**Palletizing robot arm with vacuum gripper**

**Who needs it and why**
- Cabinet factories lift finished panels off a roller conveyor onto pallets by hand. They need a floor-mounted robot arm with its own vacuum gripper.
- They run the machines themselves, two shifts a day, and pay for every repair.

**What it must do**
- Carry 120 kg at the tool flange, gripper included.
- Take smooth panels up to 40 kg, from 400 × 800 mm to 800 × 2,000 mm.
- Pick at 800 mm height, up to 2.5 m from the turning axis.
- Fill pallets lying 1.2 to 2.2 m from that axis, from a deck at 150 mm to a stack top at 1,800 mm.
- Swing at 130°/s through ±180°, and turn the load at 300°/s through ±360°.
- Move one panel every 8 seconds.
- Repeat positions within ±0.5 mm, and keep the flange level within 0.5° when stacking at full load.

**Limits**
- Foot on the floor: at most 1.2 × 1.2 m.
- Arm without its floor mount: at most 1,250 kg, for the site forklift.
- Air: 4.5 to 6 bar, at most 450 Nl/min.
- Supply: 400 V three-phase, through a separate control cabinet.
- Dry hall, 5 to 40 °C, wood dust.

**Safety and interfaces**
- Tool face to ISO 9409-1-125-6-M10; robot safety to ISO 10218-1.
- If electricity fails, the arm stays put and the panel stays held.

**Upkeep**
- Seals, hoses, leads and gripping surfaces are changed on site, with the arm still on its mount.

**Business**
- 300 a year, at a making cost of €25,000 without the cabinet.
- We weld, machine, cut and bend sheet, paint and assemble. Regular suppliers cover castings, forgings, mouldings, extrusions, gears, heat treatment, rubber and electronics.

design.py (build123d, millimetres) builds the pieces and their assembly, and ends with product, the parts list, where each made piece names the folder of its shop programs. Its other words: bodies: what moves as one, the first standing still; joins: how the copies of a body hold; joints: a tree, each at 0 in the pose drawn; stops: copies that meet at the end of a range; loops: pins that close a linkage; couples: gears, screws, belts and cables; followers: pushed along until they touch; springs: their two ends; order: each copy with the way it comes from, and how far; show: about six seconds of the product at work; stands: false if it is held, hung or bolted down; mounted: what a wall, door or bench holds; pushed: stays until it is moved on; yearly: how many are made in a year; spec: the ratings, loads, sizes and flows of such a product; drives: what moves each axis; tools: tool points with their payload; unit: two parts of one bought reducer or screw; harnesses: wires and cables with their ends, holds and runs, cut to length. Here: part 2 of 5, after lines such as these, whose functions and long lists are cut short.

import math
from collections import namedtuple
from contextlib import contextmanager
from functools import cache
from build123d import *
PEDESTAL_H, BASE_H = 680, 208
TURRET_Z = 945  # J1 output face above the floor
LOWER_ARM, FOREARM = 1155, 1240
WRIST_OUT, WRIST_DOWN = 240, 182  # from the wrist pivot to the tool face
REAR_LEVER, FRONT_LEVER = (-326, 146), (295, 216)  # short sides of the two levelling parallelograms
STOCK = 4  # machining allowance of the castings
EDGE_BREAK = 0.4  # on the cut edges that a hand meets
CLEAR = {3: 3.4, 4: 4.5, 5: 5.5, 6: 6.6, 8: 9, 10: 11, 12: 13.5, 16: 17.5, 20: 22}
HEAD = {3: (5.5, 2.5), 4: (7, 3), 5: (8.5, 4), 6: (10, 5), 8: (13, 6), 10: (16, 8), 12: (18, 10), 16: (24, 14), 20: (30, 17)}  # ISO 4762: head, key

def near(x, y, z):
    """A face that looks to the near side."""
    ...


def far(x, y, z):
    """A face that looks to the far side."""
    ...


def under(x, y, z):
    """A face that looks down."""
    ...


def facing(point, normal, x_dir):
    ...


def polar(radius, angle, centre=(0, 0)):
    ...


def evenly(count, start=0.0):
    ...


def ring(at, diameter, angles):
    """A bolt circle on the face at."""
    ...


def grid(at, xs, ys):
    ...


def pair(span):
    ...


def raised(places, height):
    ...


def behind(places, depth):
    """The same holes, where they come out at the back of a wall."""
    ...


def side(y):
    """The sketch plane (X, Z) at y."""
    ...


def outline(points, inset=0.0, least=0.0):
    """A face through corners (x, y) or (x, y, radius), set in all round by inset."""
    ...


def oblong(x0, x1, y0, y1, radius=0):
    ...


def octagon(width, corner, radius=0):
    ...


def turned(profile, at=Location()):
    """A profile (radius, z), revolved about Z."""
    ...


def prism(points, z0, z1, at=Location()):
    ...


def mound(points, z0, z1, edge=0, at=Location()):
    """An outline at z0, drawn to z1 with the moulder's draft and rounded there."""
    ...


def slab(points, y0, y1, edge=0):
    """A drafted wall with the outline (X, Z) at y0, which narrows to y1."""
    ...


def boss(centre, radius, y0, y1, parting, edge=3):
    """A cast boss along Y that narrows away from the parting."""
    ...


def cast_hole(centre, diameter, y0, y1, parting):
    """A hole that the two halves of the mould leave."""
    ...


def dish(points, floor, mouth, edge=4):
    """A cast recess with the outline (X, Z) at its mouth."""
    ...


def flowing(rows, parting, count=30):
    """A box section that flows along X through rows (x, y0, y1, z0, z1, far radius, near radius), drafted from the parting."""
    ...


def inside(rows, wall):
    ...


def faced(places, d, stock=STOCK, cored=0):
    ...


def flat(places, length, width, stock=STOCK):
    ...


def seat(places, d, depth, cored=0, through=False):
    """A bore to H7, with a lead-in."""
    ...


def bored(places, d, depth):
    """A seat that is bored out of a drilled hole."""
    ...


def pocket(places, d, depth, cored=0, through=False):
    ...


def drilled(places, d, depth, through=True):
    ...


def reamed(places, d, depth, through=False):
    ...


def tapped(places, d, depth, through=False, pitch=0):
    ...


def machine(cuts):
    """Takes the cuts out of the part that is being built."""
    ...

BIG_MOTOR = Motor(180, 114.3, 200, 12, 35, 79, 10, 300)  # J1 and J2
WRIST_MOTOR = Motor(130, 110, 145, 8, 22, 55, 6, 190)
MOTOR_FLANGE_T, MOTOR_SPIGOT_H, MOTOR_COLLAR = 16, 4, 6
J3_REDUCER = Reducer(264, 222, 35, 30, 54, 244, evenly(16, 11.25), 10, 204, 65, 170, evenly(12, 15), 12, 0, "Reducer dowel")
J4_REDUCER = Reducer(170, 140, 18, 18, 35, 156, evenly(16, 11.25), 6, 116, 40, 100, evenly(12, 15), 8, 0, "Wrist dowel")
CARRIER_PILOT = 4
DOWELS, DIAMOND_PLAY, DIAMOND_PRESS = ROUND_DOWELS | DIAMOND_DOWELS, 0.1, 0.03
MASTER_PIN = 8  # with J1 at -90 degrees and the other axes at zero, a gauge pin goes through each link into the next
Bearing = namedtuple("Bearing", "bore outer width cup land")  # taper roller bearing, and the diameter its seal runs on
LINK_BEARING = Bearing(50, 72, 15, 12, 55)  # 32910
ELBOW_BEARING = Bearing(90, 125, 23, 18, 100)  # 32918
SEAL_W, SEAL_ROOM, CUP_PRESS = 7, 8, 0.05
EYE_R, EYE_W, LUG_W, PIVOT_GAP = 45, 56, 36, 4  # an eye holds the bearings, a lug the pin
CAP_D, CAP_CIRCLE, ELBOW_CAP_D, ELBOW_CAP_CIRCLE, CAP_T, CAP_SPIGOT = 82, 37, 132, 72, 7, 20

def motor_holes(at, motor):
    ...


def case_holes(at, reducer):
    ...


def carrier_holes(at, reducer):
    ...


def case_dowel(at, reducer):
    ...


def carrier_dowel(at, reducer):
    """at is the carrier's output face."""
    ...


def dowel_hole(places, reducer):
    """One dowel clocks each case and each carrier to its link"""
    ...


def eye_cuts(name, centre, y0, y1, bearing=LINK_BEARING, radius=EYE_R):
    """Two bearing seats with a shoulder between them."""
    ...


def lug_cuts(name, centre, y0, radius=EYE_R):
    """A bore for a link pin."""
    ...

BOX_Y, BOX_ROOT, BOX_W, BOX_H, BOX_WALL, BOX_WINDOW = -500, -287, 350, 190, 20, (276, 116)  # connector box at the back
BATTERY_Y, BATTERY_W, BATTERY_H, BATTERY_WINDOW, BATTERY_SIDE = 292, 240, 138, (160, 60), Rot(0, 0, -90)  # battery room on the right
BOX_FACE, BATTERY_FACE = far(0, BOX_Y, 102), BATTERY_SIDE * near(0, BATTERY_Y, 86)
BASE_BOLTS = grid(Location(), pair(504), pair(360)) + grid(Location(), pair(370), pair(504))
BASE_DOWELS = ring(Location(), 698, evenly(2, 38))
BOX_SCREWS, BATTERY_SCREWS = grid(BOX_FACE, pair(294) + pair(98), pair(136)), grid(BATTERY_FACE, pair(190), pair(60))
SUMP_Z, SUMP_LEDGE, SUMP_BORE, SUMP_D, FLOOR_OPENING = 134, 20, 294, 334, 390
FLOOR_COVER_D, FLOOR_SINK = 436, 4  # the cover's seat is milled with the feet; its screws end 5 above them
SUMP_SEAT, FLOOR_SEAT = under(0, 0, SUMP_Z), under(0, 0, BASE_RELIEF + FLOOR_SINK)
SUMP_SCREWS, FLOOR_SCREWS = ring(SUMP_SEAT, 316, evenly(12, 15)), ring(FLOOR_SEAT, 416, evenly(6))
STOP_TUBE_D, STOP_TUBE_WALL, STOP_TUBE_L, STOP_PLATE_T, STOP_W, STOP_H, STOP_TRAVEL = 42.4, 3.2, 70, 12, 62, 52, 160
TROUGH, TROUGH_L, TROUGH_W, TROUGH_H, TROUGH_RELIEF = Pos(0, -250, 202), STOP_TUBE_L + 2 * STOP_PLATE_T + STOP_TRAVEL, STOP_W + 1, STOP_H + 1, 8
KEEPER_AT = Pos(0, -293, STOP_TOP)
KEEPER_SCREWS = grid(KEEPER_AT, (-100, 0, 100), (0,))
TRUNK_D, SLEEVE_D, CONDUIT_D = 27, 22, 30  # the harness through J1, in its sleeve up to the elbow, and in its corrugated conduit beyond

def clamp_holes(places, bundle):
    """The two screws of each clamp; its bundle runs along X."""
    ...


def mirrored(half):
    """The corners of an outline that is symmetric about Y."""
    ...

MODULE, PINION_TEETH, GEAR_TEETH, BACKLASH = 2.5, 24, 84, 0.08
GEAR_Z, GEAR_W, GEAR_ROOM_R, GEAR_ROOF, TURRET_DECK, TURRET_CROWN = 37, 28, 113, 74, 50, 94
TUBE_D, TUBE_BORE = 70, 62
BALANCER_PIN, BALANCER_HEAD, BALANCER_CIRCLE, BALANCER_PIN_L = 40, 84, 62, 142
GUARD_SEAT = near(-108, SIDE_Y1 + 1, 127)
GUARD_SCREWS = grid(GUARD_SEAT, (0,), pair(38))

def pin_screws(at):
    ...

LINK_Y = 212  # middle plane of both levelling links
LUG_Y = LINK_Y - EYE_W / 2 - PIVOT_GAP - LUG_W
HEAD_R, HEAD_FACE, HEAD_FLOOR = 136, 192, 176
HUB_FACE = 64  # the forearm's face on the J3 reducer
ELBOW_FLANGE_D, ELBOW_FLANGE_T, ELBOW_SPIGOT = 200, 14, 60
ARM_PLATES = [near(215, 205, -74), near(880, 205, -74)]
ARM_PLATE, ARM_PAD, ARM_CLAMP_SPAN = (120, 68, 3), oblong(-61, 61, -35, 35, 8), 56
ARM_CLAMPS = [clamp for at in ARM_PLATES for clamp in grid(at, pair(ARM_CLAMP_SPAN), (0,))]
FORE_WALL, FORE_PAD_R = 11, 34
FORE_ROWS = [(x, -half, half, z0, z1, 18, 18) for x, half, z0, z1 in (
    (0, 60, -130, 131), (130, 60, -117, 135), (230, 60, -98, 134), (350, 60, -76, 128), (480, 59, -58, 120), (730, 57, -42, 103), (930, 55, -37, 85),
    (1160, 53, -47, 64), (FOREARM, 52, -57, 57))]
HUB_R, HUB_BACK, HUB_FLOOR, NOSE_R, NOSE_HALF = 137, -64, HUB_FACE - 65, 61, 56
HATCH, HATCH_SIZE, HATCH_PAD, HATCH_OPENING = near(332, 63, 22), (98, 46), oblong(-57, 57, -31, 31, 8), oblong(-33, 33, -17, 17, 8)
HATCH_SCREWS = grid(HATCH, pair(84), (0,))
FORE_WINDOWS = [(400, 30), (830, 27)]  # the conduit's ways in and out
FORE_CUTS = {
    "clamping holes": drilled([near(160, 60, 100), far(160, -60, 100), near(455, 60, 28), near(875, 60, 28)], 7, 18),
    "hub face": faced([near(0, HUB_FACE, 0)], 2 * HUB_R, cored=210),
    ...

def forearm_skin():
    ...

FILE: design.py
@cache
def forearm_rooms():
    """The hollow of the beam, and that of the hub."""
    with BuildPart() as beam:
        add(flowing(inside(FORE_ROWS[1:-1], FORE_WALL), None, 16))
        add(boss((0, 0), HUB_R + 2, -100, 100, 0, 0), mode=Mode.SUBTRACT)
        add(mound(HATCH_OPENING, -30, 40, at=HATCH))
        add([slab(oblong(x - 85, x + 85, z - 27, z + 27, 26), -20, -100) for x, z in FORE_WINDOWS])
    with BuildPart() as hub:
        add(turned([(0, -120), (117, -120), (120, HUB_BACK), (119, HUB_FLOOR - STOCK, 2), (45, HUB_FLOOR - STOCK), (45, HUB_FLOOR + 17), (80, HUB_FLOOR + 17), (86, HUB_FLOOR + 28),
                    (105, HUB_FLOOR + 28), (106, HUB_FACE + STOCK), (103, HUB_FACE + 60), (0, HUB_FACE + 60)], near(0, 0, 0)))
    return beam.part, hub.part


def make_forearm():
    with BuildPart() as arm:
        add(forearm_skin())
        add(forearm_rooms(), mode=Mode.SUBTRACT)
        machine(FORE_CUTS)
    return arm.part


# ---------------------------------------------------------------- elbow plate, from J3
PLATE_Y0 = LINK_Y + LUG_W / 2 + PIVOT_GAP
PLATE_Y1 = PLATE_Y0 + EYE_W
PLATE_PARTING = PLATE_Y0 + EYE_W / 2
PLATE_HUB_R, PLATE_HUB_W = 74, 68
PLATE_PAD = near(205, PLATE_Y1, 164) * Rot(0, 0, -110)
STAY_SCREWS = grid(PLATE_PAD, (0,), pair(34))
PLATE_CUTS = {
    "clamping holes": drilled([near(x, PLATE_PARTING + 8, z) for x, z in ((-225, 122), (-120, 80), (118, 112))], 7, 16),
    **eye_cuts("hub", (0, 0), PLATE_Y1 - PLATE_HUB_W, PLATE_Y1, ELBOW_BEARING, PLATE_HUB_R),
    **eye_cuts("rear eye", REAR_LEVER, PLATE_Y0, PLATE_Y1),
    **eye_cuts("front eye", FRONT_LEVER, PLATE_Y0, PLATE_Y1),
    "stay pad": faced([PLATE_PAD], 70),
    "stay threads": tapped(STAY_SCREWS, 6, 14),
}


@cache
def elbow_plate_skin():
    rim = [(-334, 112, 6), (-180, 62, 330), (-46, -54, 6), (52, -48, 6), (116, 52, 260), (312, 188, 6), (282, 246, 6), (-30, 84, 700), (-318, 184, 6)]
    web = [(-268, 108, 8), (-168, 72, 340), (-70, -14, 8), (50, -8, 8), (70, 30, 30), (106, 62, 270), (178, 114, 8), (160, 168, 8), (-50, 90, 640), (-268, 156, 8)]
    slot = [(*polar(79, 50), 6), (*polar(99, 50), 6), (*polar(108, 74), 85), (*polar(108, 118), 85), (*polar(99, 142), 6), (*polar(79, 142), 6), (*polar(86, 118), 62), (*polar(86, 74), 62)]
    with BuildPart() as skin:
        for way in (-1, 1):
            add(slab(rim, PLATE_PARTING, PLATE_PARTING + 25 * way, 4))
            add(dish(web, PLATE_PARTING + 8 * way, PLATE_PARTING + 26 * way, 5), mode=Mode.SUBTRACT)
            add(slab(slot, PLATE_PARTING + 12 * way, PLATE_PARTING), mode=Mode.SUBTRACT)
        add(mound(oblong(-14, 14, -32, 32, 10), -24, STOCK, at=PLATE_PAD))
        for centre, radius, width, bearing in (((0, 0), PLATE_HUB_R, PLATE_HUB_W, ELBOW_BEARING), (REAR_LEVER, EYE_R, EYE_W, LINK_BEARING), (FRONT_LEVER, EYE_R, EYE_W, LINK_BEARING)):
            add(boss(centre, radius, PLATE_Y1 - width - STOCK, PLATE_Y1 + STOCK, PLATE_PARTING))
            add(cast_hole(centre, bearing.outer - 16, PLATE_Y1 - width - 6, PLATE_Y1 + 6, PLATE_PARTING), mode=Mode.SUBTRACT)
    return skin.part


def make_elbow_plate():
    with BuildPart() as plate:
        add(elbow_plate_skin())
        machine(PLATE_CUTS)
    return plate.part


# ---------------------------------------------------------------- levelling links, about their middle plane
REAR_BOSSES, REAR_BOSS_Y, UPPER_LUG_R = ((97, 25), (575, 98), (1062, 20)), 20, 42
REAR_LINK_CUTS = {**eye_cuts("eye", (0, 0), *pair(EYE_W)), **lug_cuts("pin", (LOWER_ARM, 0), -LUG_W / 2),
                  "clamping holes": drilled([near(x, REAR_BOSS_Y, z) for x, z in REAR_BOSSES], 8, 2 * REAR_BOSS_Y)}
UPPER_LINK_CUTS = {**lug_cuts("pin", (0, 0), -LUG_W / 2, UPPER_LUG_R), **eye_cuts("eye", (FOREARM, 0), *pair(EYE_W)),
                   "clamping holes": drilled([near(x, 16, 0) for x in (78, 620, 1162)], 7, 32)}


def link_skin(rim, webs, eye, lug, lug_radius):
    """An I-section with a bearing eye at one end and a pin's lug at the other."""
    with BuildPart() as skin:
        for way in (-1, 1):
            add(slab(rim, 0, 16 * way, 3))
            add([dish(web, 5 * way, 17 * way) for web in webs], mode=Mode.SUBTRACT)
        for x, radius, width, hole in ((eye, EYE_R, EYE_W, 56), (lug, lug_radius, LUG_W, 40)):
            add(boss((x, 0), radius, *pair(width + 2 * STOCK), 0))
            add(cast_hole((x, 0), hole, *pair(width + 12), 0), mode=Mode.SUBTRACT)
    return skin.part


@cache
def rear_link_skin():
    rim = [(4, -38, 5), (210, 20, 600), (590, 76, 1700), (LOWER_ARM - 6, -41, 5), (LOWER_ARM + 6, 38, 5), (590, 164, 1000), (-6, 42, 5)]
    webs = [[(128, 10, 16), (212, 32, 100), (400, 58, 900), (538, 64, 28), (538, 134, 28), (400, 115, 800), (124, 57, 16)],
            [(622, 63, 24), (780, 48, 1200), (1028, -2, 18), (1034, 54, 18), (780, 111, 800), (622, 131, 24)]]
    with BuildPart() as skin:
        add(link_skin(rim, webs, 0, LOWER_ARM, EYE_R))
        add([boss(centre, 14, *pair(2 * REAR_BOSS_Y), 0, 2) for centre in REAR_BOSSES])
    return skin.part


@cache
def upper_link_skin():
    return link_skin(oblong(0, FOREARM, -28, 28, 5), [oblong(x, x + 234, -18, 18, 10) for x in range(95, 1000, 272)], FOREARM, 0, UPPER_LUG_R)


def make_rear_link():
    with BuildPart() as link:
        add(rear_link_skin())
        machine(REAR_LINK_CUTS)
    return link.part


def make_upper_link():
    with BuildPart() as link:
        add(upper_link_skin())
        machine(UPPER_LINK_CUTS)
    return link.part


# ---------------------------------------------------------------- wrist housing, from the wrist pivot
WRIST_Y0 = NOSE_HALF + PIVOT_GAP
WRIST_Y1 = WRIST_Y0 + LUG_W
NECK_Z, NECK_R, J4_MOTOR_Z, WRIST_BOSS_R, WRIST_LUG_R = -110, 86, -45, 50, 44
J4_CASE_SEAT, J4_MOTOR_SEAT = under(WRIST_OUT, 0, NECK_Z), Pos(WRIST_OUT, 0, J4_MOTOR_Z)
WRIST_SHAFT_HEAD, WRIST_SHAFT_CIRCLE = 92, 73
WRIST_SHAFT_SCREWS = ring(near(0, WRIST_Y1, 0), WRIST_SHAFT_CIRCLE, evenly(6))
WRIST_CHEEK_Y, WRIST_BACK_Y = 70, -92
WRIST_ROOT_Y, WRIST_ROOT_X, WRIST_ROOT_TAPER = 62, 120, 32  # from the pivot to past the window's tip the cheek is thicker on its far side
WRIST_FLOOR_X, WRIST_FLOOR_BLEND, WRIST_COVE = 70, 20, 16  # the floor's back edge and its top blend into that root
WRIST_CLAMP = far(106, WRIST_BACK_Y, -28)
HOSE_CLAMP = far(292, WRIST_CHEEK_Y, 158) * Rot(0, 0, 25)
WRIST_PORTS = [Pos(WRIST_OUT, 0, -85) * Rot(0, 0, angle) * facing((NECK_R, 0, 0), (1, 0, 0), (0, 1, 0)) for angle in (-60, -120)]  # grease inlet and vent
OUTLET_AT, OUTLET_SCREWS = Pos(152, -30, J4_MOTOR_Z - 1) * Rot(0, 0, 90), grid(Location(), (-16, -34), (0,))  # the bracket where the arm's harness ends
LEAD_CLIPS = grid(Pos(WRIST_OUT, -76, J4_MOTOR_Z - 1), (-26, 24), (0,))  # they keep the J4 motor's leads on top of the floor, out of the conduit's way
LUG_BACK = far(FRONT_LEVER[0], LUG_Y, FRONT_LEVER[1])
WRIST_CUTS = {
    "clamping holes": drilled([near(x, WRIST_Y1 - 3, z) for x, z in ((78, 24), (160, -27), (250, 110))], 7, WRIST_Y1 - 3 - WRIST_ROOT_Y),
    "neck face": faced([J4_CASE_SEAT], 2 * NECK_R + 6, cored=128),
    "J4 case seat": seat([J4_CASE_SEAT], J4_REDUCER.pilot, J4_REDUCER.pilot_h + 1, 128),
    "J4 case threads": tapped(case_holes(J4_CASE_SEAT, J4_REDUCER), 6, 15),
    "J4 dowel hole": dowel_hole(case_dowel(J4_CASE_SEAT, J4_REDUCER), J4_REDUCER),
    "mastering hole": reamed([far(WRIST_OUT, -NECK_R, NECK_Z + 10)], MASTER_PIN, 9),  # a forked gauge enters it and the tool flange's
    "outlet bracket threads": tapped([OUTLET_AT * at for at in OUTLET_SCREWS], 6, 12),
    "lead clip threads": tapped(LEAD_CLIPS, 5, 10),
    "J4 motor face": flat([J4_MOTOR_SEAT], 136, 136),
    "J4 motor seat": seat([J4_MOTOR_SEAT], WRIST_MOTOR.spigot, 5, 70),
    "J4 motor threads": tapped(motor_holes(J4_MOTOR_SEAT, WRIST_MOTOR), 8, 17),
    "grease port threads": tapped(WRIST_PORTS, 10, 23, True, 1),
    "pivot faces": faced([near(0, WRIST_Y1, 0), far(0, WRIST_Y0, 0)], 104, cored=40),
    "pivot bore": seat([near(0, WRIST_Y1, 0)], LINK_BEARING.bore, LUG_W, 40, through=True),
    "shaft threads": tapped(WRIST_SHAFT_SCREWS, 6, 17),
    "lug face": faced(behind([LUG_BACK], LUG_W), 90, cored=40),
    "lug pin seat": pocket(raised([LUG_BACK], STOCK), 62, STOCK, 40),
    "lug bore": seat(behind([LUG_BACK], LUG_W), LINK_BEARING.bore, LUG_W, 40, through=True),
    "lug bore's mouth": bored([LUG_BACK], LINK_BEARING.bore, 9),
    "clamp threads": tapped(clamp_holes([WRIST_CLAMP, HOSE_CLAMP], CONDUIT_D), 6, 14),
}


@cache
def wrist_skin():
    x, z = FRONT_LEVER
    with BuildPart() as skin:
        # the cheek, with the pivot, the window, and the lug on its gusset
        cheek = [(-10, -57, 6), (80, -72, 200), (328, -72, 14), (322, 150, 100), (x + 32, z, 6), (x - 26, z + 12, 6), (170, 104, 300), (70, 46, 90), (-4, 56, 6)]
        root = [(0, WRIST_ROOT_Y), (WRIST_ROOT_X, WRIST_ROOT_Y), (WRIST_ROOT_X + WRIST_ROOT_TAPER, WRIST_CHEEK_Y), (0, WRIST_CHEEK_Y)]
        add(slab(cheek, WRIST_CHEEK_Y, WRIST_Y1 - 3, 5))
        add(slab(cheek, WRIST_CHEEK_Y, WRIST_ROOT_Y, 3) & prism(root, -z, z))
        add(boss((0, 0), 61, WRIST_Y0 + 1, WRIST_Y1 - 1, 0, 5))
        add(boss((0, 0), WRIST_BOSS_R, WRIST_Y0 - STOCK, WRIST_Y1 + STOCK, 0))
        add(boss(FRONT_LEVER, WRIST_LUG_R, WRIST_CHEEK_Y, LUG_Y + LUG_W + STOCK, 0))
        loft([side(86) * outline(oblong(268, 314, -30, 200, 10)), side(168) * outline(oblong(284, 306, 170, 196, 8))], ruled=True)
        add([slab([(100, -12, 6), (232, -12, 7), (232, 86, 7), (100, 6, 6)], y, WRIST_CHEEK_Y) for y in (WRIST_Y1, 2 * WRIST_CHEEK_Y - WRIST_Y1)], mode=Mode.SUBTRACT)
        add(turned([(0, 60), (33, 60), (32, LUG_Y - STOCK), (20, LUG_Y - STOCK), (22, 190), (0, 190)], near(x, 0, z)), mode=Mode.SUBTRACT)
        add(turned([(0, 50), (20, 50), (22, 110), (0, 110)], near(0, 0, 0)), mode=Mode.SUBTRACT)
        # the floor, with the motor's pad, the reducer's neck and a post for the conduit
        floor = [(WRIST_FLOOR_X - WRIST_FLOOR_BLEND, WRIST_ROOT_Y + 4), (WRIST_FLOOR_X, WRIST_ROOT_Y - 8, WRIST_FLOOR_BLEND), (WRIST_FLOOR_X, WRIST_BACK_Y, 16),
                 (300, WRIST_BACK_Y, 70), (364, -10, 70), (318, 88), (150, 88)]
        add(prism(floor, -69, J4_MOTOR_Z - 1))
        cove = outline([(0, 0, WRIST_COVE), (0, WRIST_COVE + 1), (2, -2), (-WRIST_COVE - 1, 0)])
        stations = (0, WRIST_ROOT_Y), (WRIST_ROOT_X, WRIST_ROOT_Y), (WRIST_ROOT_X + WRIST_ROOT_TAPER, WRIST_CHEEK_Y + WRIST_COVE + 2)
        add(Solid.make_loft([Plane.YZ.offset(along) * Pos(y, J4_MOTOR_Z - 1) * cove.outer_wire() for along, y in stations], ruled=True) & prism(floor, NECK_Z, 0))
        add(prism(oblong(-66, 66, -66, 66, 10), -60, J4_MOTOR_Z + STOCK, Pos(WRIST_OUT, 0)))
        add(prism(oblong(88, 124, -62, 8, 10), -22, 0, far(0, WRIST_BACK_Y, 0)))
        add(turned([(0, NECK_Z - STOCK), (NECK_R, NECK_Z - STOCK), (NECK_R, -72, 8), (NECK_R + 40, -68), (0, -68)], Pos(WRIST_OUT, 0)) & prism(floor, -120, -60))
        add(turned([(0, -120), (64, -120), (64, -74, 4), (35, -68), (35, -30), (0, -30)], Pos(WRIST_OUT, 0)), mode=Mode.SUBTRACT)
    return skin.part


def make_wrist_housing():
    with BuildPart() as housing:
        add(wrist_skin())
        machine(WRIST_CUTS)
    return housing.part


# ---------------------------------------------------------------- flat and folded pieces
Blank = namedtuple("Blank", "rim thickness holes windows", defaults=((), ()))  # rim: corners, or a diameter; holes: (x, y, diameter)
Strip = namedtuple("Strip", "spine width thickness holes")  # spine: (x, z) along the underside; holes: (leg, along it, y, diameter)


def flat_piece(blank, cuts=None):
    with BuildPart() as piece:
        with BuildSketch():
            if isinstance(blank.rim, list):
                add(outline(blank.rim))
            else:
                Circle(blank.rim / 2)
            for window in blank.windows:
                add(outline(window), mode=Mode.SUBTRACT)
            for diameter in sorted({hole[2] for hole in blank.holes}):
                with Locations(*[(x, y) for x, y, d in blank.holes if d == diameter]):
                    Circle(diameter / 2, mode=Mode.SUBTRACT)
        extrude(amount=blank.thickness)
        if cuts:
            machine(cuts)
    return piece.part


def legs(strip):
    """The start and direction of each leg, and the angle of each bend."""
    starts = [Vector(p) for p in strip.spine]
    ways = [(b - a).normalized() for a, b in zip(starts, starts[1:])]
    return starts, ways, [math.atan2(a.cross(b).Z, a.dot(b)) for a, b in zip(ways, ways[1:])]


def folded_piece(strip, cuts=None):
    """Its inside radius is one thickness."""
    (starts, ways, turns), t = legs(strip), strip.thickness
    underside, top = [], []
    for start, way_in, way_out, turn in zip(starts, ways[:1] + ways, ways + ways[-1:], [0, *turns, 0]):
        over = start + Vector(-way_in.Y - way_out.Y, way_in.X + way_out.X).normalized() * (t / math.cos(turn / 2))
        underside.append((start.X, start.Y, (2 * t if turn > 0 else t) * bool(turn)))
        top.append((over.X, over.Y, (t if turn > 0 else 2 * t) * bool(turn)))
    with BuildPart() as piece:
        extrude(Plane.XZ * outline(underside + top[::-1]), strip.width / 2, both=True)
        for leg, along, y, diameter in strip.holes:
            middle, way = starts[leg] + ways[leg] * along, ways[leg]
            with Locations(Plane((middle.X, y, middle.Y), z_dir=(-way.Y, 0, way.X))):
                Cylinder(diameter / 2, 3 * t, mode=Mode.SUBTRACT)
        if cuts:
            machine(cuts)
    return piece.part


def turned_piece(profile, cuts=None):
    with BuildPart() as piece:
        with BuildSketch(Plane.XZ):
            add(outline(profile))
        revolve(axis=Axis.Z)
        if cuts:
            machine(cuts)
    return piece.part


def holes_for(places, face, diameter):
    """The holes in a cover that lies on face."""
    return [(*tuple((face.inverse() * at).position)[:2], diameter) for at in places]


# ---------------------------------------------------------------- pedestal
FLOOR_T, TOP_T, COLUMN_D, COLUMN_WALL = 30, 29.6, 480, 12
COLUMN_H = PEDESTAL_H - FLOOR_T - TOP_T
COLUMN = oblong(COLUMN_D / 2 - COLUMN_WALL, COLUMN_D / 2, 0, COLUMN_H)
FLOOR_PLATE = Blank(octagon(1000, 90, 6), FLOOR_T, [(0, 0, 400)])
# The floor cover comes down through the top plate, and the sump cover with its seal goes out by the column's manhole
TOP_PLATE = Blank(octagon(620, 30, 20), TOP_T, [(0, 0, FLOOR_COVER_D + 10)])
MANHOLE_AT, MANHOLE_H, MANHOLE_W, MANHOLE_R, MANHOLE_DEPTH = facing((COLUMN_D / 2, 0, 340), (1, 0, 0), (0, 0, 1)), 360, 220, 80, 42
GUSSET = Blank([(COLUMN_D / 2, 0), (487, 0), (392, COLUMN_H), (COLUMN_D / 2, COLUMN_H)], 20)
ANCHORS, ANCHOR_H = ring(Pos(0, 0, FLOOR_T), 900, evenly(12)), 72
JACKS, JACK_L = [Rot(0, 0, angle) * Pos(-365, -458, FLOOR_T) for angle in evenly(4)], 40  # they level the plate by up to 10
FLOOR_CUTS = {"anchor holes": drilled(ANCHORS, 24, FLOOR_T), "jacking threads": tapped(JACKS, 20, FLOOR_T, True)}
TOP_CUTS = {"base threads": tapped(raised(BASE_BOLTS, TOP_T), 20, TOP_T, True), "dowel holes": reamed(raised(BASE_DOWELS, TOP_T), 12, 15)}
DUCT, DUCT_WALL, DUCT_AT = (700, 30, 50), 2, Pos(136, -333, FLOOR_T + 25) * Rot(0, 0, -12.5)
DUCT_CUTS = {"joint holes": drilled([far(x, -DUCT[1] / 2, 0) for x in pair(640)], 8, DUCT[1])}


def pedestal_plate(blank, cuts):
    """The edges of its rim are broken on both faces."""
    with BuildPart() as plate:
        add(flat_piece(blank))
        chamfer([edge for face in plate.faces().filter_by(Plane.XY) for edge in face.outer_wire().edges()], EDGE_BREAK)
        machine(cuts)
    return plate.part


def make_floor_plate():
    return pedestal_plate(FLOOR_PLATE, FLOOR_CUTS)


def make_top_plate():
    return pedestal_plate(TOP_PLATE, TOP_CUTS)


def make_gusset():
    """Three sides are welded; the edges of the sloping one are broken."""
    with BuildPart() as gusset:
        add(flat_piece(GUSSET))
        chamfer(gusset.faces().sort_by(Axis.X)[-1].edges().filter_by(Plane.XY), EDGE_BREAK)
    return gusset.part


def manhole(inset=0.0):
    return oblong(*pair(MANHOLE_H - 2 * inset), *pair(MANHOLE_W - 2 * inset), max(MANHOLE_R - inset, 0))


def make_column():
    with BuildPart() as column:
        add(turned_piece(COLUMN))
        add(prism(manhole(), -MANHOLE_DEPTH, 1, MANHOLE_AT), mode=Mode.SUBTRACT)
    return column.part


def make_cable_duct():
    length, width, height = DUCT
    with BuildPart() as duct:
        with BuildSketch(Plane.YZ):
            RectangleRounded(width, height, 2 * DUCT_WALL)
            RectangleRounded(width - 2 * DUCT_WALL, height - 2 * DUCT_WALL, DUCT_WALL, mode=Mode.SUBTRACT)
        extrude(amount=length / 2, both=True)
        machine(DUCT_CUTS)
    return duct.part


# ---------------------------------------------------------------- covers and guards
GASKET_T, GASKET_SET, COVER_T = 5, 3.4, 4  # closed-cell foam, squeezed by a third, seals on the cast faces
SOCKET_XS, SOCKET_SPANS = (-114, -4), (103, 83)  # heavy-duty connectors of size 16 B for power and 10 B for signals, by the span of their screws; fingers have 63 between their latches
UNION_D, UNION_HEX, MAIN_HOSE = 22, 27, 12
SOCKETS, AIR_INLET = grid(Pos(0, 0, COVER_T), SOCKET_XS, (0,)), Pos(62, -36, COVER_T)
SOCKET_SCREWS = [hole for at, span in zip(SOCKETS, SOCKET_SPANS) for hole in grid(at, pair(32), pair(span))]
# The harness is clamped to a bracket on the connector plate, in the open, and goes into the base with it
TRUNK_BRACKET, TRUNK_BRACKET_AT = Strip([(-28, 0), (0, 0), (0, 205)], 64, 4, []), facing((sum(SOCKET_XS) / 2, -54, 0), (0, 0, -1), (0, -1, 0))
TRUNK_BRACKET_SCREWS, BASE_CLAMP = grid(Pos(-13, 0, TRUNK_BRACKET.thickness), (0,), pair(40)), facing((-TRUNK_BRACKET.thickness, 0, 192), (-1, 0, 0), (0, 0, 1))
TRUNK_BRACKET_CUTS = {"screw holes": drilled(TRUNK_BRACKET_SCREWS, CLEAR[6], TRUNK_BRACKET.thickness),
                      "clamp threads": tapped(clamp_holes([BASE_CLAMP], TRUNK_D), 6, TRUNK_BRACKET.thickness, True)}
BOX_RIM, BATTERY_RIM = oblong(-158, 158, -78, 78, 10), oblong(-106, 106, -42, 42, 10)
CONNECTOR_PLATE = Blank(BOX_RIM, COVER_T, holes_for(BOX_SCREWS, BOX_FACE, CLEAR[6]) + holes_for([AIR_INLET], Location(), UNION_D + 0.5),
                        [oblong(x - 18, x + 18, *pair(span - 17), 3) for x, span in zip(SOCKET_XS, SOCKET_SPANS)])
CONNECTOR_CUTS = {"socket threads": tapped(SOCKET_SCREWS, 4, COVER_T, True),
                  "bracket threads": tapped([TRUNK_BRACKET_AT * at for at in raised(TRUNK_BRACKET_SCREWS, -TRUNK_BRACKET.thickness)], 6, COVER_T, True)}
CONNECTOR_GASKET = Blank(BOX_RIM, GASKET_T, holes_for(BOX_SCREWS, BOX_FACE, CLEAR[6]), [oblong(*pair(BOX_WINDOW[0]), *pair(BOX_WINDOW[1]), 12)])
BOARD_SIZE, BOARD_HOLES, BOARD_T, STANDOFF_H, CELL_AT = (104, 44), (96, 36), 1.6, 10, (-26, 11)
BATTERY_COVER = Blank(BATTERY_RIM, COVER_T, holes_for(BATTERY_SCREWS, BATTERY_FACE, CLEAR[6]))
BATTERY_COVER_CUTS = {"standoff threads": tapped(grid(under(0, 0, 0), *map(pair, BOARD_HOLES)), 3, COVER_T, True)}
BATTERY_GASKET = Blank(BATTERY_RIM, GASKET_T, BATTERY_COVER.holes, [oblong(*pair(BATTERY_WINDOW[0]), *pair(BATTERY_WINDOW[1]), 12)])
HARNESS_PLATE = Blank(oblong(*pair(ARM_PLATE[0]), *pair(ARM_PLATE[1]), 6), ARM_PLATE[2], holes_for(clamp_holes(ARM_CLAMPS[:2], SLEEVE_D), ARM_PLATES[0], CLEAR[6]))
HATCH_COVER = Blank(oblong(*pair(HATCH_SIZE[0]), *pair(HATCH_SIZE[1]), 5), 2, holes_for(HATCH_SCREWS, HATCH, CLEAR[5]))
GUARD = Strip([(-14, 0), (17, 0), (44, 46), (150, 46)], 70, 2, [(0, 14, y, CLEAR[6]) for _, y, _ in holes_for(GUARD_SCREWS, GUARD_SEAT, 0)])
STAY_KNEE, STAY_BEND, STAY_T = (48, 0), 25, 4  # the stay holds the harness above the elbow plate, and turns it toward the forearm
STAY = Strip([(-12, 0), STAY_KNEE, polar(36, -STAY_BEND, STAY_KNEE)], 50, STAY_T, [(0, 12, y, CLEAR[6]) for _, y, _ in holes_for(STAY_SCREWS, PLATE_PAD, 0)])
STAY_CLAMP = Pos(STAY_KNEE[0], 0, 0) * Rot(0, STAY_BEND, 0) * Pos(24, 0, STAY_T)
STAY_CUTS = {"clamp threads": tapped(clamp_holes([STAY_CLAMP], SLEEVE_D), 6, STAY_T, True)}
FLOOR_COVER = Blank(FLOOR_COVER_D, 2, holes_for(FLOOR_SCREWS, FLOOR_SEAT, CLEAR[5]))  # the harness's coil glides on it
STOP_PLATE = Blank(oblong(*pair(STOP_W), *pair(STOP_H), 3), STOP_PLATE_T, [(0, 0, 12)])  # the hole vents the tube
STOP_KEEPER = Blank(oblong(*pair(TROUGH_L), -10, 23, 4), 3, holes_for(KEEPER_SCREWS, KEEPER_AT, CLEAR[6]))  # it reaches over the stop, outside the dog's way
OUTLET_SOCKET_Z, OUTLET_UNION_Z = 72, 108
OUTLET_BRACKET = Strip([(-44, 0), (0, 0), (0, 126)], 34, 3, [(0, 44 + at.position.X, 0, CLEAR[6]) for at in OUTLET_SCREWS] + [(1, OUTLET_SOCKET_Z, 0, 16.5), (1, OUTLET_UNION_Z, 0, UNION_D + 0.5)])

OUTLET_SOCKET, OUTLET_UNION = (OUTLET_AT * facing((0, 0, z), (1, 0, 0), (0, 0, 1)) for z in (OUTLET_SOCKET_Z, OUTLET_UNION_Z))


def make_connector_plate():
    return flat_piece(CONNECTOR_PLATE, CONNECTOR_CUTS)


def make_connector_gasket():
    return flat_piece(CONNECTOR_GASKET)


def make_battery_cover():
    return flat_piece(BATTERY_COVER, BATTERY_COVER_CUTS)


def make_battery_gasket():
    return flat_piece(BATTERY_GASKET)


def make_battery_board():
    holes = [(x, y, 3.2) for x in pair(BOARD_HOLES[0]) for y in pair(BOARD_HOLES[1])] + [(CELL_AT[0] + x, CELL_AT[1] + y, 2.64) for x, y in ((2.75, 6), (49.23, -6))]
    return flat_piece(Blank(oblong(*pair(BOARD_SIZE[0]), *pair(BOARD_SIZE[1])), BOARD_T, holes))


def make_harness_plate():
    return flat_piece(HARNESS_PLATE)


def make_hatch_cover():
    return flat_piece(HATCH_COVER)


def make_floor_cover():
    return flat_piece(FLOOR_COVER)


def make_stop_plate():
    return flat_piece(STOP_PLATE)


def make_stop_tube():
    return turned_piece(oblong(STOP_TUBE_D / 2 - STOP_TUBE_WALL, STOP_TUBE_D / 2, *pair(STOP_TUBE_L)))


def make_stop_keeper():
    return flat_piece(STOP_KEEPER)


def make_trunk_bracket():
    return folded_piece(TRUNK_BRACKET, TRUNK_BRACKET_CUTS)


def make_outlet_bracket():
    return folded_piece(OUTLET_BRACKET)


def make_harness_stay():
    return folded_piece(STAY, STAY_CUTS)


def make_conduit_guard():
    return folded_piece(GUARD)


# ---------------------------------------------------------------- pins, shafts and caps
CONE_PLAY, PIN_PRESS, PIN_HEAD, PIN_HEAD_T, CAP_SPIGOT_H = 0.02, 0.06, 60, 6, 3
PIN_R, PIN_SEAT_R, ELBOW_R = (LINK_BEARING.bore - CONE_PLAY) / 2, (LINK_BEARING.bore + PIN_PRESS) / 2, (ELBOW_BEARING.bore - CONE_PLAY) / 2
SHIM_T = 0.5  # between pin and cap; the fitter picks one of 0.2 to 0.8 to set the bearings' preload


def pin_end(radius, z):
    """The end that takes a cap's spigot."""
    return [(radius, z - 1), (radius - 1, z), (CAP_SPIGOT / 2 + 0.5, z), (CAP_SPIGOT / 2, z - 0.5), (CAP_SPIGOT / 2, z - CAP_SPIGOT_H - 1), (0, z - CAP_SPIGOT_H - 1)]


def cap_screws(at, circle):
    return ring(at, circle, evenly(6))


def cap_profile(diameter, land):
    spigot = CAP_SPIGOT / 2 - 0.03
    return [(0, -CAP_SPIGOT_H), (spigot - 0.5, -CAP_SPIGOT_H), (spigot, 0.5 - CAP_SPIGOT_H), (spigot, 0), (land / 2 - 0.5, 0), (land / 2, 1.2), (land / 2, SEAL_ROOM + 1),
            (diameter / 2, SEAL_ROOM + 1), (diameter / 2, CAP_H - 1.5), (diameter / 2 - 1.5, CAP_H), (0, CAP_H)]


def shim(bearing, circle, screw):
    return Blank(bearing.bore - 2, SHIM_T, [(0, 0, CAP_SPIGOT + 0.3)] + holes_for(cap_screws(Location(), circle), Location(), CLEAR[screw]))


def cap_cuts(circle, screw):
    holes = cap_screws(Pos(0, 0, CAP_H), circle)
    return {"counterbores": pocket(holes, HEAD[screw][0] + 1, screw + 0.5), "screw holes": drilled(holes, CLEAR[screw], CAP_H)}


# A pin's heights count from the face of its lug toward the eye.
PIN_TOP, WRIST_SHAFT_TOP, CAP_H = PIVOT_GAP + EYE_W - SEAL_ROOM - SHIM_T, PIVOT_GAP + 2 * NOSE_HALF - SEAL_ROOM - SHIM_T, SEAL_ROOM + 1 + CAP_T
LINK_PIN = [(0, -LUG_W - PIN_HEAD_T), (PIN_HEAD / 2 - 1, -LUG_W - PIN_HEAD_T), (PIN_HEAD / 2, 1 - LUG_W - PIN_HEAD_T), (PIN_HEAD / 2, -LUG_W),
            (PIN_SEAT_R, -LUG_W), (PIN_SEAT_R, -2), (PIN_R, -1), *pin_end(PIN_R, PIN_TOP)]
LINK_PIN_CUTS = {"cap threads": tapped(cap_screws(Pos(0, 0, PIN_TOP), CAP_CIRCLE), 6, 13)}
WRIST_HEAD_T = 10
WRIST_SHAFT = [(0, -LUG_W - WRIST_HEAD_T), (WRIST_SHAFT_HEAD / 2 - 1.5, -LUG_W - WRIST_HEAD_T), (WRIST_SHAFT_HEAD / 2, 1.5 - LUG_W - WRIST_HEAD_T), (WRIST_SHAFT_HEAD / 2, -LUG_W),
               (PIN_R, -LUG_W), *pin_end(PIN_R, WRIST_SHAFT_TOP)]
WRIST_HEAD_HOLES = ring(under(0, 0, -LUG_W - WRIST_HEAD_T), WRIST_SHAFT_CIRCLE, evenly(6))
WRIST_SHAFT_CUTS = {"cap threads": tapped(cap_screws(Pos(0, 0, WRIST_SHAFT_TOP), CAP_CIRCLE), 6, 13),
                    "counterbores": pocket(WRIST_HEAD_HOLES, 11, 5), "screw holes": drilled(WRIST_HEAD_HOLES, CLEAR[6], WRIST_HEAD_T)}
SPACER_H = PIVOT_GAP + SEAL_ROOM
SPACER = [(PIN_R + 0.5, 0), (LINK_BEARING.land / 2, 0), (LINK_BEARING.land / 2, SPACER_H - 1.2), (LINK_BEARING.land / 2 - 0.5, SPACER_H), (PIN_R + 0.03, SPACER_H), (PIN_R + 0.03, 0.5)]
PIVOT_CAP, PIVOT_CAP_CUTS = cap_profile(CAP_D, LINK_BEARING.land), cap_cuts(CAP_CIRCLE, 6)
ELBOW_CAP, ELBOW_CAP_CUTS = cap_profile(ELBOW_CAP_D, ELBOW_BEARING.land), cap_cuts(ELBOW_CAP_CIRCLE, 8)
PIVOT_SHIM, ELBOW_SHIM = shim(LINK_BEARING, CAP_CIRCLE, 6), shim(ELBOW_BEARING, ELBOW_CAP_CIRCLE, 8)
ELBOW_SHOULDER, ELBOW_TOP = PLATE_Y1 - PLATE_HUB_W + SEAL_ROOM - HEAD_FLOOR, PLATE_Y1 - SEAL_ROOM - SHIM_T - HEAD_FLOOR
ELBOW_SHAFT = [(0, -8), (ELBOW_SPIGOT / 2 - 1, -8), (ELBOW_SPIGOT / 2 - 0.015, -7), (ELBOW_SPIGOT / 2 - 0.015, 0), (ELBOW_FLANGE_D / 2, 0), (ELBOW_FLANGE_D / 2, ELBOW_FLANGE_T - 1),
               (ELBOW_FLANGE_D / 2 - 1, ELBOW_FLANGE_T), (ELBOW_BEARING.land / 2 + 12, ELBOW_FLANGE_T), (ELBOW_BEARING.land / 2, ELBOW_FLANGE_T + 22),
               (ELBOW_BEARING.land / 2, ELBOW_SHOULDER - 1.2), (ELBOW_BEARING.land / 2 - 0.5, ELBOW_SHOULDER), (ELBOW_R, ELBOW_SHOULDER),
               *pin_end(ELBOW_R, ELBOW_TOP)]
ELBOW_SHAFT_CUTS = {"cap threads": tapped(cap_screws(Pos(0, 0, ELBOW_TOP), ELBOW_CAP_CIRCLE), 8, 16),
                    "flange holes": drilled(carrier_holes(under(0, 0, 0), J3_REDUCER), CLEAR[12], ELBOW_FLANGE_T)}
BALANCER_HEAD_T = 10
BALANCER_PIN_PROFILE = [(0, -BALANCER_PIN_L), (BALANCER_PIN / 2 - 1, -BALANCER_PIN_L), (BALANCER_PIN / 2 - 0.02, 1 - BALANCER_PIN_L), (BALANCER_PIN / 2 - 0.02, 0),
                        (BALANCER_HEAD / 2, 0), (BALANCER_HEAD / 2, BALANCER_HEAD_T - 1.5), (BALANCER_HEAD / 2 - 1.5, BALANCER_HEAD_T), (0, BALANCER_HEAD_T)]
BALANCER_PIN_CUTS = {"counterbores": pocket(pin_screws(Pos(0, 0, BALANCER_HEAD_T)), 11, 6), "screw holes": drilled(pin_screws(Pos(0, 0, BALANCER_HEAD_T)), CLEAR[6], BALANCER_HEAD_T),
                     "pulling thread": tapped([Pos(0, 0, BALANCER_HEAD_T)], 10, 18)}
TUBE_SHOULDER, TUBE_END, TUBE_SEAT_R = GEAR_ROOF - 2, PEDESTAL_H + SUMP_Z - 8 - TURRET_Z, (TUBE_D + 0.09) / 2
TUBE_LAND = 30  # this length of its lower end is hardened, for the lip of the seal
CABLE_TUBE = [(TUBE_BORE / 2 + 1.5, TUBE_END), (TUBE_D / 2 - 1.5, TUBE_END), (TUBE_D / 2, TUBE_END + 5), (TUBE_D / 2, TUBE_SHOULDER - 5), (TUBE_D / 2 + 4, TUBE_SHOULDER - 5),
              (TUBE_D / 2 + 4, TUBE_SHOULDER), (TUBE_SEAT_R, TUBE_SHOULDER), (TUBE_SEAT_R, TURRET_CROWN + 2), (TUBE_D / 2 - 0.8, TURRET_CROWN + 4),
              (TUBE_BORE / 2 + 2, TURRET_CROWN + 4), (TUBE_BORE / 2, TURRET_CROWN + 1), (TUBE_BORE / 2, TUBE_END + 3)]

SUMP_T, SUMP_SPIGOT, SUMP_PLAY, SUMP_GROOVE, TUBE_SEAL = 6, 14, 0.08, (4, 8, 2.4), Bearing(TUBE_D, 90, SEAL_W, SEAL_W, TUBE_D)  # the groove's sides and depth
SUMP_COVER = [(TUBE_D / 2 + 3, -SUMP_T), (SUMP_D / 2 - 1, -SUMP_T), (SUMP_D / 2, 1 - SUMP_T), (SUMP_D / 2, 0), (SUMP_BORE / 2 - SUMP_PLAY, 0), (SUMP_BORE / 2 - SUMP_PLAY, SUMP_SPIGOT - 1),
              (SUMP_BORE / 2 - 1, SUMP_SPIGOT), (TUBE_SEAL.outer / 2 + 0.8, SUMP_SPIGOT), ((TUBE_SEAL.outer - CUP_PRESS) / 2, SUMP_SPIGOT - 0.8),
              ((TUBE_SEAL.outer - CUP_PRESS) / 2, SUMP_SPIGOT - SEAL_ROOM), (TUBE_D / 2 + 3, SUMP_SPIGOT - SEAL_ROOM)]
SUMP_COVER_CUTS = {"screw holes": drilled([Pos(0, 0, -SUMP_Z - SUMP_T) * at for at in SUMP_SCREWS], CLEAR[6], SUMP_T)}

# The tool face is ISO 9409-1-125-6-M10, with its bore of 80 H7 and its rim of 160 h8. The lower part of the rim lies in the adapter block
TOOL_D, TOOL_RIM, TOOL_RIM_H, TOOL_CIRCLE, TOOL_PILOT, TOOL_PILOT_H, TOOL_DOWEL = 146, 160, 8, 125, 80, 8, DOWELS["Tool dowel"][0]
TOOL_T, TOOL_SINK, TOOL_PORT_Z = WRIST_DOWN + NECK_Z - J4_REDUCER.output_h, 11, 21
TOOL_FLANGE = [(0, TOOL_PILOT_H), (TOOL_PILOT / 2, TOOL_PILOT_H), (TOOL_PILOT / 2, 0.8), (TOOL_PILOT / 2 + 0.8, 0), (TOOL_RIM / 2 - 0.5, 0), (TOOL_RIM / 2 - 0.015, 0.5),
               (TOOL_RIM / 2 - 0.015, TOOL_RIM_H), (TOOL_D / 2, TOOL_RIM_H), (TOOL_D / 2, TOOL_T + CARRIER_PILOT - 1), (TOOL_D / 2 - 1, TOOL_T + CARRIER_PILOT),
               (J4_REDUCER.carrier / 2 + 0.8, TOOL_T + CARRIER_PILOT), (J4_REDUCER.carrier / 2, TOOL_T + CARRIER_PILOT - 0.8), (J4_REDUCER.carrier / 2, TOOL_T), (0, TOOL_T)]
J4_OUTPUT, J4_DRAIN, J4_WAY_R = under(0, 0, TOOL_T), facing((-TOOL_D / 2, 0, TOOL_PORT_Z), (-1, 0, 0), (0, 1, 0)), 30


def tool_holes(at):
    return ring(at, TOOL_CIRCLE, evenly(6, 30))


TOOL_CUTS = {"counterbores": pocket(carrier_holes(under(0, 0, 0), J4_REDUCER), 14, TOOL_SINK), "carrier screw holes": drilled(carrier_holes(under(0, 0, 0), J4_REDUCER), CLEAR[8], TOOL_T),
             "tool threads": tapped(tool_holes(under(0, 0, 0)), 10, 20), "dowel hole": reamed([under(TOOL_CIRCLE / 2, 0, 0)], TOOL_DOWEL, 11),
             "carrier dowel hole": dowel_hole(behind(carrier_dowel(J4_OUTPUT, J4_REDUCER), 0), J4_REDUCER), "grease way": drilled([Pos(-J4_WAY_R, 0, TOOL_T)], 8, 13, through=False),
             "drain thread": tapped([J4_DRAIN], 10, 10, pitch=1), "drain": drilled([J4_DRAIN], 5, TOOL_D / 2 - J4_WAY_R, through=False),
             "mastering hole": reamed([facing((TOOL_D / 2, 0, TOOL_PORT_Z), (1, 0, 0), (0, 1, 0))], MASTER_PIN, 9)}


def make_link_pin():
    return turned_piece(LINK_PIN, LINK_PIN_CUTS)


def make_wrist_shaft():
    return turned_piece(WRIST_SHAFT, WRIST_SHAFT_CUTS)


def make_elbow_shaft():
    return turned_piece(ELBOW_SHAFT, ELBOW_SHAFT_CUTS)


def make_pivot_spacer():
    return turned_piece(SPACER)


def make_pivot_cap():
    return turned_piece(PIVOT_CAP, PIVOT_CAP_CUTS)


def make_elbow_cap():
    return turned_piece(ELBOW_CAP, ELBOW_CAP_CUTS)


def make_pivot_shim():
    return flat_piece(PIVOT_SHIM)


def make_elbow_shim():
    return flat_piece(ELBOW_SHIM)


def make_balancer_pin():
    return turned_piece(BALANCER_PIN_PROFILE, BALANCER_PIN_CUTS)


def make_cable_tube():
    return turned_piece(CABLE_TUBE)


def make_sump_cover():
    low, high, depth = SUMP_GROOVE
    with BuildPart() as cover:
        add(turned_piece(SUMP_COVER, SUMP_COVER_CUTS))
        add(turned(oblong(SUMP_BORE / 2 - depth, SUMP_BORE / 2, low, high)), mode=Mode.SUBTRACT)
    return cover.part


def make_tool_flange():
    return turned_piece(TOOL_FLANGE, TOOL_CUTS)


# ---------------------------------------------------------------- J1 gears
GEAR_TIP, PINION_TIP = MODULE * (GEAR_TEETH + 2) / 2, MODULE * (PINION_TEETH + 2) / 2
GEAR_BORE, GEAR_CIRCLE, PINION_W, PINION_HUB, KEY_PROUD = 88, 108, 33, 52, 3
PINION_L = BIG_MOTOR.reach - MOTOR_COLLAR
GEAR_HOLES, GEAR_DOWEL = ring(Pos(0, 0, GEAR_W), GEAR_CIRCLE, evenly(6)), ring(Location(), GEAR_CIRCLE, (30,))
GEAR_DOWEL_D, GEAR_DOWEL_L = DOWELS["Gear dowel"]
GEAR_CUTS = {"counterbores": pocket(GEAR_HOLES, 14, 8.5), "screw holes": drilled(GEAR_HOLES, CLEAR[8], GEAR_W),
             "dowel hole": reamed(raised(GEAR_DOWEL, GEAR_W), GEAR_DOWEL_D, GEAR_W, True)}
PINION_WASHER = oblong(CLEAR[8] / 2, 22, 0, 4)


def gear_blank(bore=GEAR_BORE):
    return [(GEAR_BORE / 2 + 0.8, 0), (GEAR_TIP, 0), (GEAR_TIP, GEAR_W), (bore / 2, GEAR_W), (bore / 2, 0.8 + (GEAR_BORE - bore) / 2)]


def pinion_blank(bore=BIG_MOTOR.shaft):
    return [(bore / 2, 0), (PINION_TIP - 1, 0), (PINION_TIP, 1), (PINION_TIP, PINION_W), (PINION_HUB / 2, PINION_W), (PINION_HUB / 2, PINION_L),
            (BIG_MOTOR.shaft / 2 + 0.8, PINION_L), (bore / 2, PINION_L - 0.8 - (BIG_MOTOR.shaft - bore) / 2)]


def tooth_gaps(teeth, height):
    """Involute gaps of 20 degrees, with a tooth on +X."""
    pitch_r = MODULE * teeth / 2
    base_r = pitch_r * math.cos(math.radians(20))
    involute = lambda r: math.tan(angle := math.acos(min(base_r / r, 1))) - angle
    half_gap = lambda r: math.degrees(math.pi / 2 / teeth + BACKLASH / 2 / pitch_r - involute(pitch_r) + involute(r))
    radii = [pitch_r + MODULE * k / 4 for k in range(-5, 6)]
    with BuildPart() as gap:
        with BuildSketch():
            with BuildLine():
                left, right = ([polar(r, way * half_gap(r)) for r in radii] for way in (1, -1))
                Spline(*left)
                Spline(*right)
                Line(left[0], right[0])
                Line(left[-1], right[-1])
            make_face()
        extrude(amount=height)
    return [Rot(0, 0, angle) * gap.part for angle in evenly(teeth, 180 / teeth)]


def make_centre_gear():
    with BuildPart() as gear:
        add(turned_piece(gear_blank(), GEAR_CUTS))
        add(tooth_gaps(GEAR_TEETH, GEAR_W), mode=Mode.SUBTRACT)
    return gear.part


def keyway(motor, z0, z1):
    """DIN 6885, JS9 wide for the motor's h9 key: its flanks fit closely, as the drive reverses."""
    return prism(oblong(0, motor.shaft / 2 + KEY_PROUD + 0.3, *pair(motor.key)), z0, z1)


def make_pinion():
    with BuildPart() as pinion:
        add(turned_piece(pinion_blank()))
        add(tooth_gaps(PINION_TEETH, PINION_W), mode=Mode.SUBTRACT)
        add(keyway(BIG_MOTOR, 0, PINION_L), mode=Mode.SUBTRACT)
    return pinion.part


def make_pinion_washer():
    return turned_piece(PINION_WASHER)


# ---------------------------------------------------------------- gripper
ADAPTER_T, ADAPTER_RECESS, CARRIER_T, SADDLE_T, BAR_DROP, TRAVEL = 17, 5, 15, 12, 70, 25
CARRIER_TOP = ADAPTER_RECESS - ADAPTER_T  # heights from the tool face
SADDLE_TOP = CARRIER_TOP - CARRIER_T - BAR_DROP
# A rod is pressed through its saddle from below, up to its head. It has no thread or neck where it bends, and bears 120 MPa at full load, speed and reach.
# Its greased bush reaches down inside the spring, and ends the bar's travel. Being 60 long, it slides under a push up to 300 off centre, beyond the pad's end
ROD_D, ROD_PLAY, ROD_PRESS, ROD_HEAD, ROD_HEAD_T, ROD_SINK = 12, 0.1, 0.04, 16, 2, 2.5
BUSH_D, BUSH_PRESS, BUSH_NOSE, BUSH_FLANGE, BUSH_FLANGE_T = 16, 0.04, 15, 20, 2
SPRING_L = BAR_DROP - BUSH_FLANGE_T
BAR_X, BAR_W, BAR_H, LONG_BAR, SHORT_BAR = 303, 130, 50, 426, 246
LONG_RODS, SHORT_RODS = grid(Location(), (0,), pair(110)), grid(Location(), pair(290), (0,))
RODS = [Pos(x, 0) * at for x in pair(2 * BAR_X) for at in LONG_RODS] + SHORT_RODS
ADAPTER = Blank(oblong(*pair(170), *pair(196), 4), ADAPTER_T)
ADAPTER_GROOVE = TOOL_PILOT / 2 - 0.02, TOOL_RIM / 2 + 0.5  # it leaves the spigot that centres the block
ADAPTER_SCREWS = grid(Pos(0, 0, ADAPTER_T), (-58, 0, 58), pair(178))
ADAPTER_CUTS = {"flange screw holes": drilled(tool_holes(under(0, 0, 0)), CLEAR[10], -CARRIER_TOP), "carrier screw holes": drilled(ADAPTER_SCREWS, CLEAR[10], ADAPTER_T),
                "dowel hole": reamed([under(TOOL_CIRCLE / 2, 0, 0)], TOOL_DOWEL, -CARRIER_TOP, True)}
JUNCTION_AT, VALVE_AT, SWITCH_AT = Pos(-372, 36, CARRIER_T), Pos(372, 0, CARRIER_T), Pos(110, -34, CARRIER_T) * Rot(0, 0, -90)
TOOL_CLAMP = Pos(232, 30, CARRIER_T) * Rot(0, 0, 3)  # it points at J4, so that the conduit winds round the neck either way
TIE_MOUNTS = [Pos(x, -90, CARRIER_T) for x in (-235, -135, 150, 235)] + [under(x, 84, 0) for x in pair(340)] + [Pos(x, y, CARRIER_T) for x, y in ((225, -14), (-235, 90), (135, 90))]
JUNCTION_SCREWS, VALVE_SCREWS, SWITCH_FOOT_SCREWS = grid(Location(), (0,), pair(70)), grid(Location(), (0,), pair(96)), grid(Location(), (0,), pair(16))
CARRIER = Blank(oblong(*pair(850), *pair(200), 12), CARRIER_T, [(0, 0, 150), (-250, 0, 64)])
CARRIER_CUTS = {"adapter threads": tapped(raised(ADAPTER_SCREWS, CARRIER_T - ADAPTER_T), 10, CARRIER_T, True), "bush bores": reamed(raised(RODS, CARRIER_T), BUSH_D, CARRIER_T, True),
                "rack hole": drilled([Pos(-195, -70, CARRIER_T)], 3, CARRIER_T),
                "junction box holes": drilled([JUNCTION_AT * at for at in JUNCTION_SCREWS], CLEAR[5], CARRIER_T),
                "valve block threads": tapped([VALVE_AT * at for at in VALVE_SCREWS], 5, CARRIER_T, True),
                "switch bracket threads": tapped([SWITCH_AT * at for at in SWITCH_FOOT_SCREWS], 5, CARRIER_T, True),
                "clamp threads": tapped(clamp_holes([TOOL_CLAMP], CONDUIT_D), 6, CARRIER_T, True)}
SLOT_SPAN, SLOT_LIP, SCREW_SINK = 90, 3, 1.5  # sunk so far, the screws fill their slot nuts
LONG_SCREWS, SHORT_SCREWS = grid(Pos(0, 0, SADDLE_T), pair(SLOT_SPAN), pair(104)), grid(Pos(0, 0, SADDLE_T), pair(164), pair(SLOT_SPAN))
SPARE_SCREWS = grid(Pos(0, SLOT_SPAN / 2, SADDLE_T), pair(60), (0,))  # in the short saddle's notch, they keep two spare slot nuts
SADDLE_FRONT, SENSOR_AT = -66, Pos(0, -52, SADDLE_T) * Rot(0, 0, -90)
LONG_SADDLE = Blank(oblong(*pair(126), *pair(140), 3), SADDLE_T, [(0, 0, 56)])
SHORT_SADDLE = Blank([(-160, SADDLE_FRONT, 3), (160, SADDLE_FRONT, 3), (160, 66, 3), (68, 66, 3), (68, 8, 8), (-68, 8, 8), (-68, 66, 3), (-160, 66, 3)], SADDLE_T, (),
                     [oblong(x - 16, x + 16, -42, 42, 7) for x in pair(226)])
LONG_GRUBS = [Rot(0, 0, angle) * near(0, 70, SADDLE_T / 2) for angle in (0, 180)]
SHORT_GRUBS = [Rot(0, 0, angle) * near(0, 160, SADDLE_T / 2) for angle in (90, 270)]


def saddle_cuts(screws, rods, grubs, rack_holes):
    return {"bar screw seats": pocket(screws, 14, SCREW_SINK), "bar screw holes": drilled(screws, CLEAR[8], SADDLE_T), "rack holes": drilled(rack_holes, 3, SADDLE_T),
            "set screw threads": tapped(grubs, 5, 9.5, True), "rod bores": reamed(raised(rods, SADDLE_T), ROD_D, SADDLE_T, True), "rod head seats": pocket(behind(rods, 0), ROD_HEAD + 1, ROD_SINK)}


LONG_SADDLE_CUTS = saddle_cuts(LONG_SCREWS, LONG_RODS, LONG_GRUBS, grid(Pos(0, 0, SADDLE_T), pair(96), (0,)))
SHORT_SADDLE_CUTS = {**saddle_cuts(SHORT_SCREWS, SHORT_RODS, SHORT_GRUBS, grid(Pos(0, -26, SADDLE_T), pair(86), (0,))),
                     "sensor bracket threads": tapped([SENSOR_AT * at for at in SWITCH_FOOT_SCREWS], 5, SADDLE_T, True)}
SWITCH_BRACKET = Strip([(-8, 0), (16, 0), (16, 46)], 30, 2, [(0, 8, y, CLEAR[5]) for y in pair(16)] + [(1, 39, y, CLEAR[3]) for y in pair(20)] + [(1, 24, 0, 20)])
SENSOR_BRACKET = Strip([(-8, 0), (17, 0), (17, -34)], 34, 3, [(0, 8, y, CLEAR[5]) for y in pair(16)])
SWITCH_SEAT, SENSOR_SEAT, SENSOR_HOLES = Rot(0, 0, 90) * far(0, -16, 28), Rot(0, 0, 90) * far(0, -17 - SENSOR_BRACKET.thickness, -27), 25
SENSOR_BRACKET_CUTS = {"sensor threads": tapped(grid(SENSOR_SEAT, pair(SENSOR_HOLES), (0,)), 3, SENSOR_BRACKET.thickness, True)}
ROD_TOP, ROD_FOOT, ROD_R, ROD_SEAT_R = BAR_DROP + CARRIER_T, ROD_SINK - SADDLE_T, (ROD_D - ROD_PLAY) / 2, (ROD_D + ROD_PRESS) / 2  # from the saddle's top
GUIDE_ROD = [(0, ROD_FOOT - ROD_HEAD_T), (ROD_HEAD / 2, ROD_FOOT - ROD_HEAD_T), (ROD_HEAD / 2, ROD_FOOT), (ROD_SEAT_R, ROD_FOOT), (ROD_SEAT_R, 0), (ROD_R, 1),
             (ROD_R, ROD_TOP - 0.8), (ROD_R - 0.8, ROD_TOP), (0, ROD_TOP)]
BUSH_TOP, BUSH_END, BUSH_R = CARRIER_T - 0.2, TRAVEL - BAR_DROP, (BUSH_D + BUSH_PRESS) / 2  # from the carrier plate's underside
GUIDE_BUSH = [(ROD_D / 2, BUSH_END), (BUSH_NOSE / 2 - 0.3, BUSH_END), (BUSH_NOSE / 2, BUSH_END + 2), (BUSH_NOSE / 2, -BUSH_FLANGE_T), (BUSH_FLANGE / 2, -BUSH_FLANGE_T), (BUSH_FLANGE / 2, 0),
              (BUSH_R, 0), (BUSH_R, BUSH_TOP - 1), (BUSH_R - 0.4, BUSH_TOP), (ROD_D / 2, BUSH_TOP)]
ROD_CUTS = {"disc thread": tapped([Pos(0, 0, ROD_TOP)], 5, 10)}
DISC_T, DISC_SINK = 4, 11.2
STOP_DISC = [(CLEAR[5] / 2, 0), (17, 0), (17, DISC_T - 0.5), (16.5, DISC_T), (DISC_SINK / 2, DISC_T), (CLEAR[5] / 2, DISC_T - (DISC_SINK - CLEAR[5]) / 2)]
DISC_CUTS = {"spanner holes": drilled(grid(Pos(0, 0, DISC_T), pair(22), (0,)), 4, DISC_T)}
SPRING_OUTER, SPRING_WIRE, SPRING_COILS, SPRING_FREE = 19, 1.6, 9, 82

# A bar lies along Y with its sole on z = 0. Three tubes hang in the vacuum chamber; the middle one holds the ejector
EJECTOR_Z, EJECTOR_D, EJECTOR_L, NOZZLE_D, BAR_SOLE = 28, 22, 110, 1.6, 4
BAR_HALF_RIM = [(65, 0, 1), (65, 17, 0.5), (60, 17, 0.5), (60, 24, 0.5), (65, 24, 0.5), (65, 46, 1), (61, 50, 1), (49.1, 50, 0.5), (49.1, 47, 0.5), (52.5, 47, 0.5), (52.5, 39, 0.5),
                (37.5, 39, 0.5), (37.5, 47, 0.5), (40.9, 47, 0.5), (40.9, 50, 0.5)]
BAR_HALF_ROOM = [(40, 14, 5), (40, 35.5, 1), (61.5, 35.5, 1), (61.5, 27.5, 1), (56.5, 27.5, 1), (56.5, 13, 1), (52.5, 13, 2), (52.5, BAR_SOLE, 1)]
BAR_RIM, BAR_ROOM = mirrored(BAR_HALF_RIM), mirrored(BAR_HALF_ROOM)
BAR_LOFT, BAR_TUBES = oblong(-33, 33, 42, 46.5, 1), (0, -26, 26)
BAR_PORTS = [(x, z) for x in pair(116) for z in (7.5, 41.5)]
CELL_PITCH, CELL_D, FOAM_T, RESTRICTOR_T, RESTRICTOR_D = 26, 16, 20, 1.2, 1
END_CAP_T, END_GASKET_SET, END_RECESS = 11, 0.85, 3
END_HALF_RIM = [(65, 0, 1), (65, 46, 1), (61, 50, 1), (49.5, 50, 0.5), (49.5, 40, 3.5), (40.5, 40, 3.5), (40.5, 50, 0.5)]
END_RIM = mirrored(END_HALF_RIM)
END_PORTS = grid(Pos(0, EJECTOR_Z, END_CAP_T - END_RECESS), BAR_TUBES, (0,))
VACUUM_PORT = Pos(49, 21, END_CAP_T)
END_SCREWS = [Pos(x, z, END_CAP_T) for x, z in BAR_PORTS]
END_RECESS_RIM = oblong(-43, 43, EJECTOR_Z - 14, EJECTOR_Z + 14, 13)
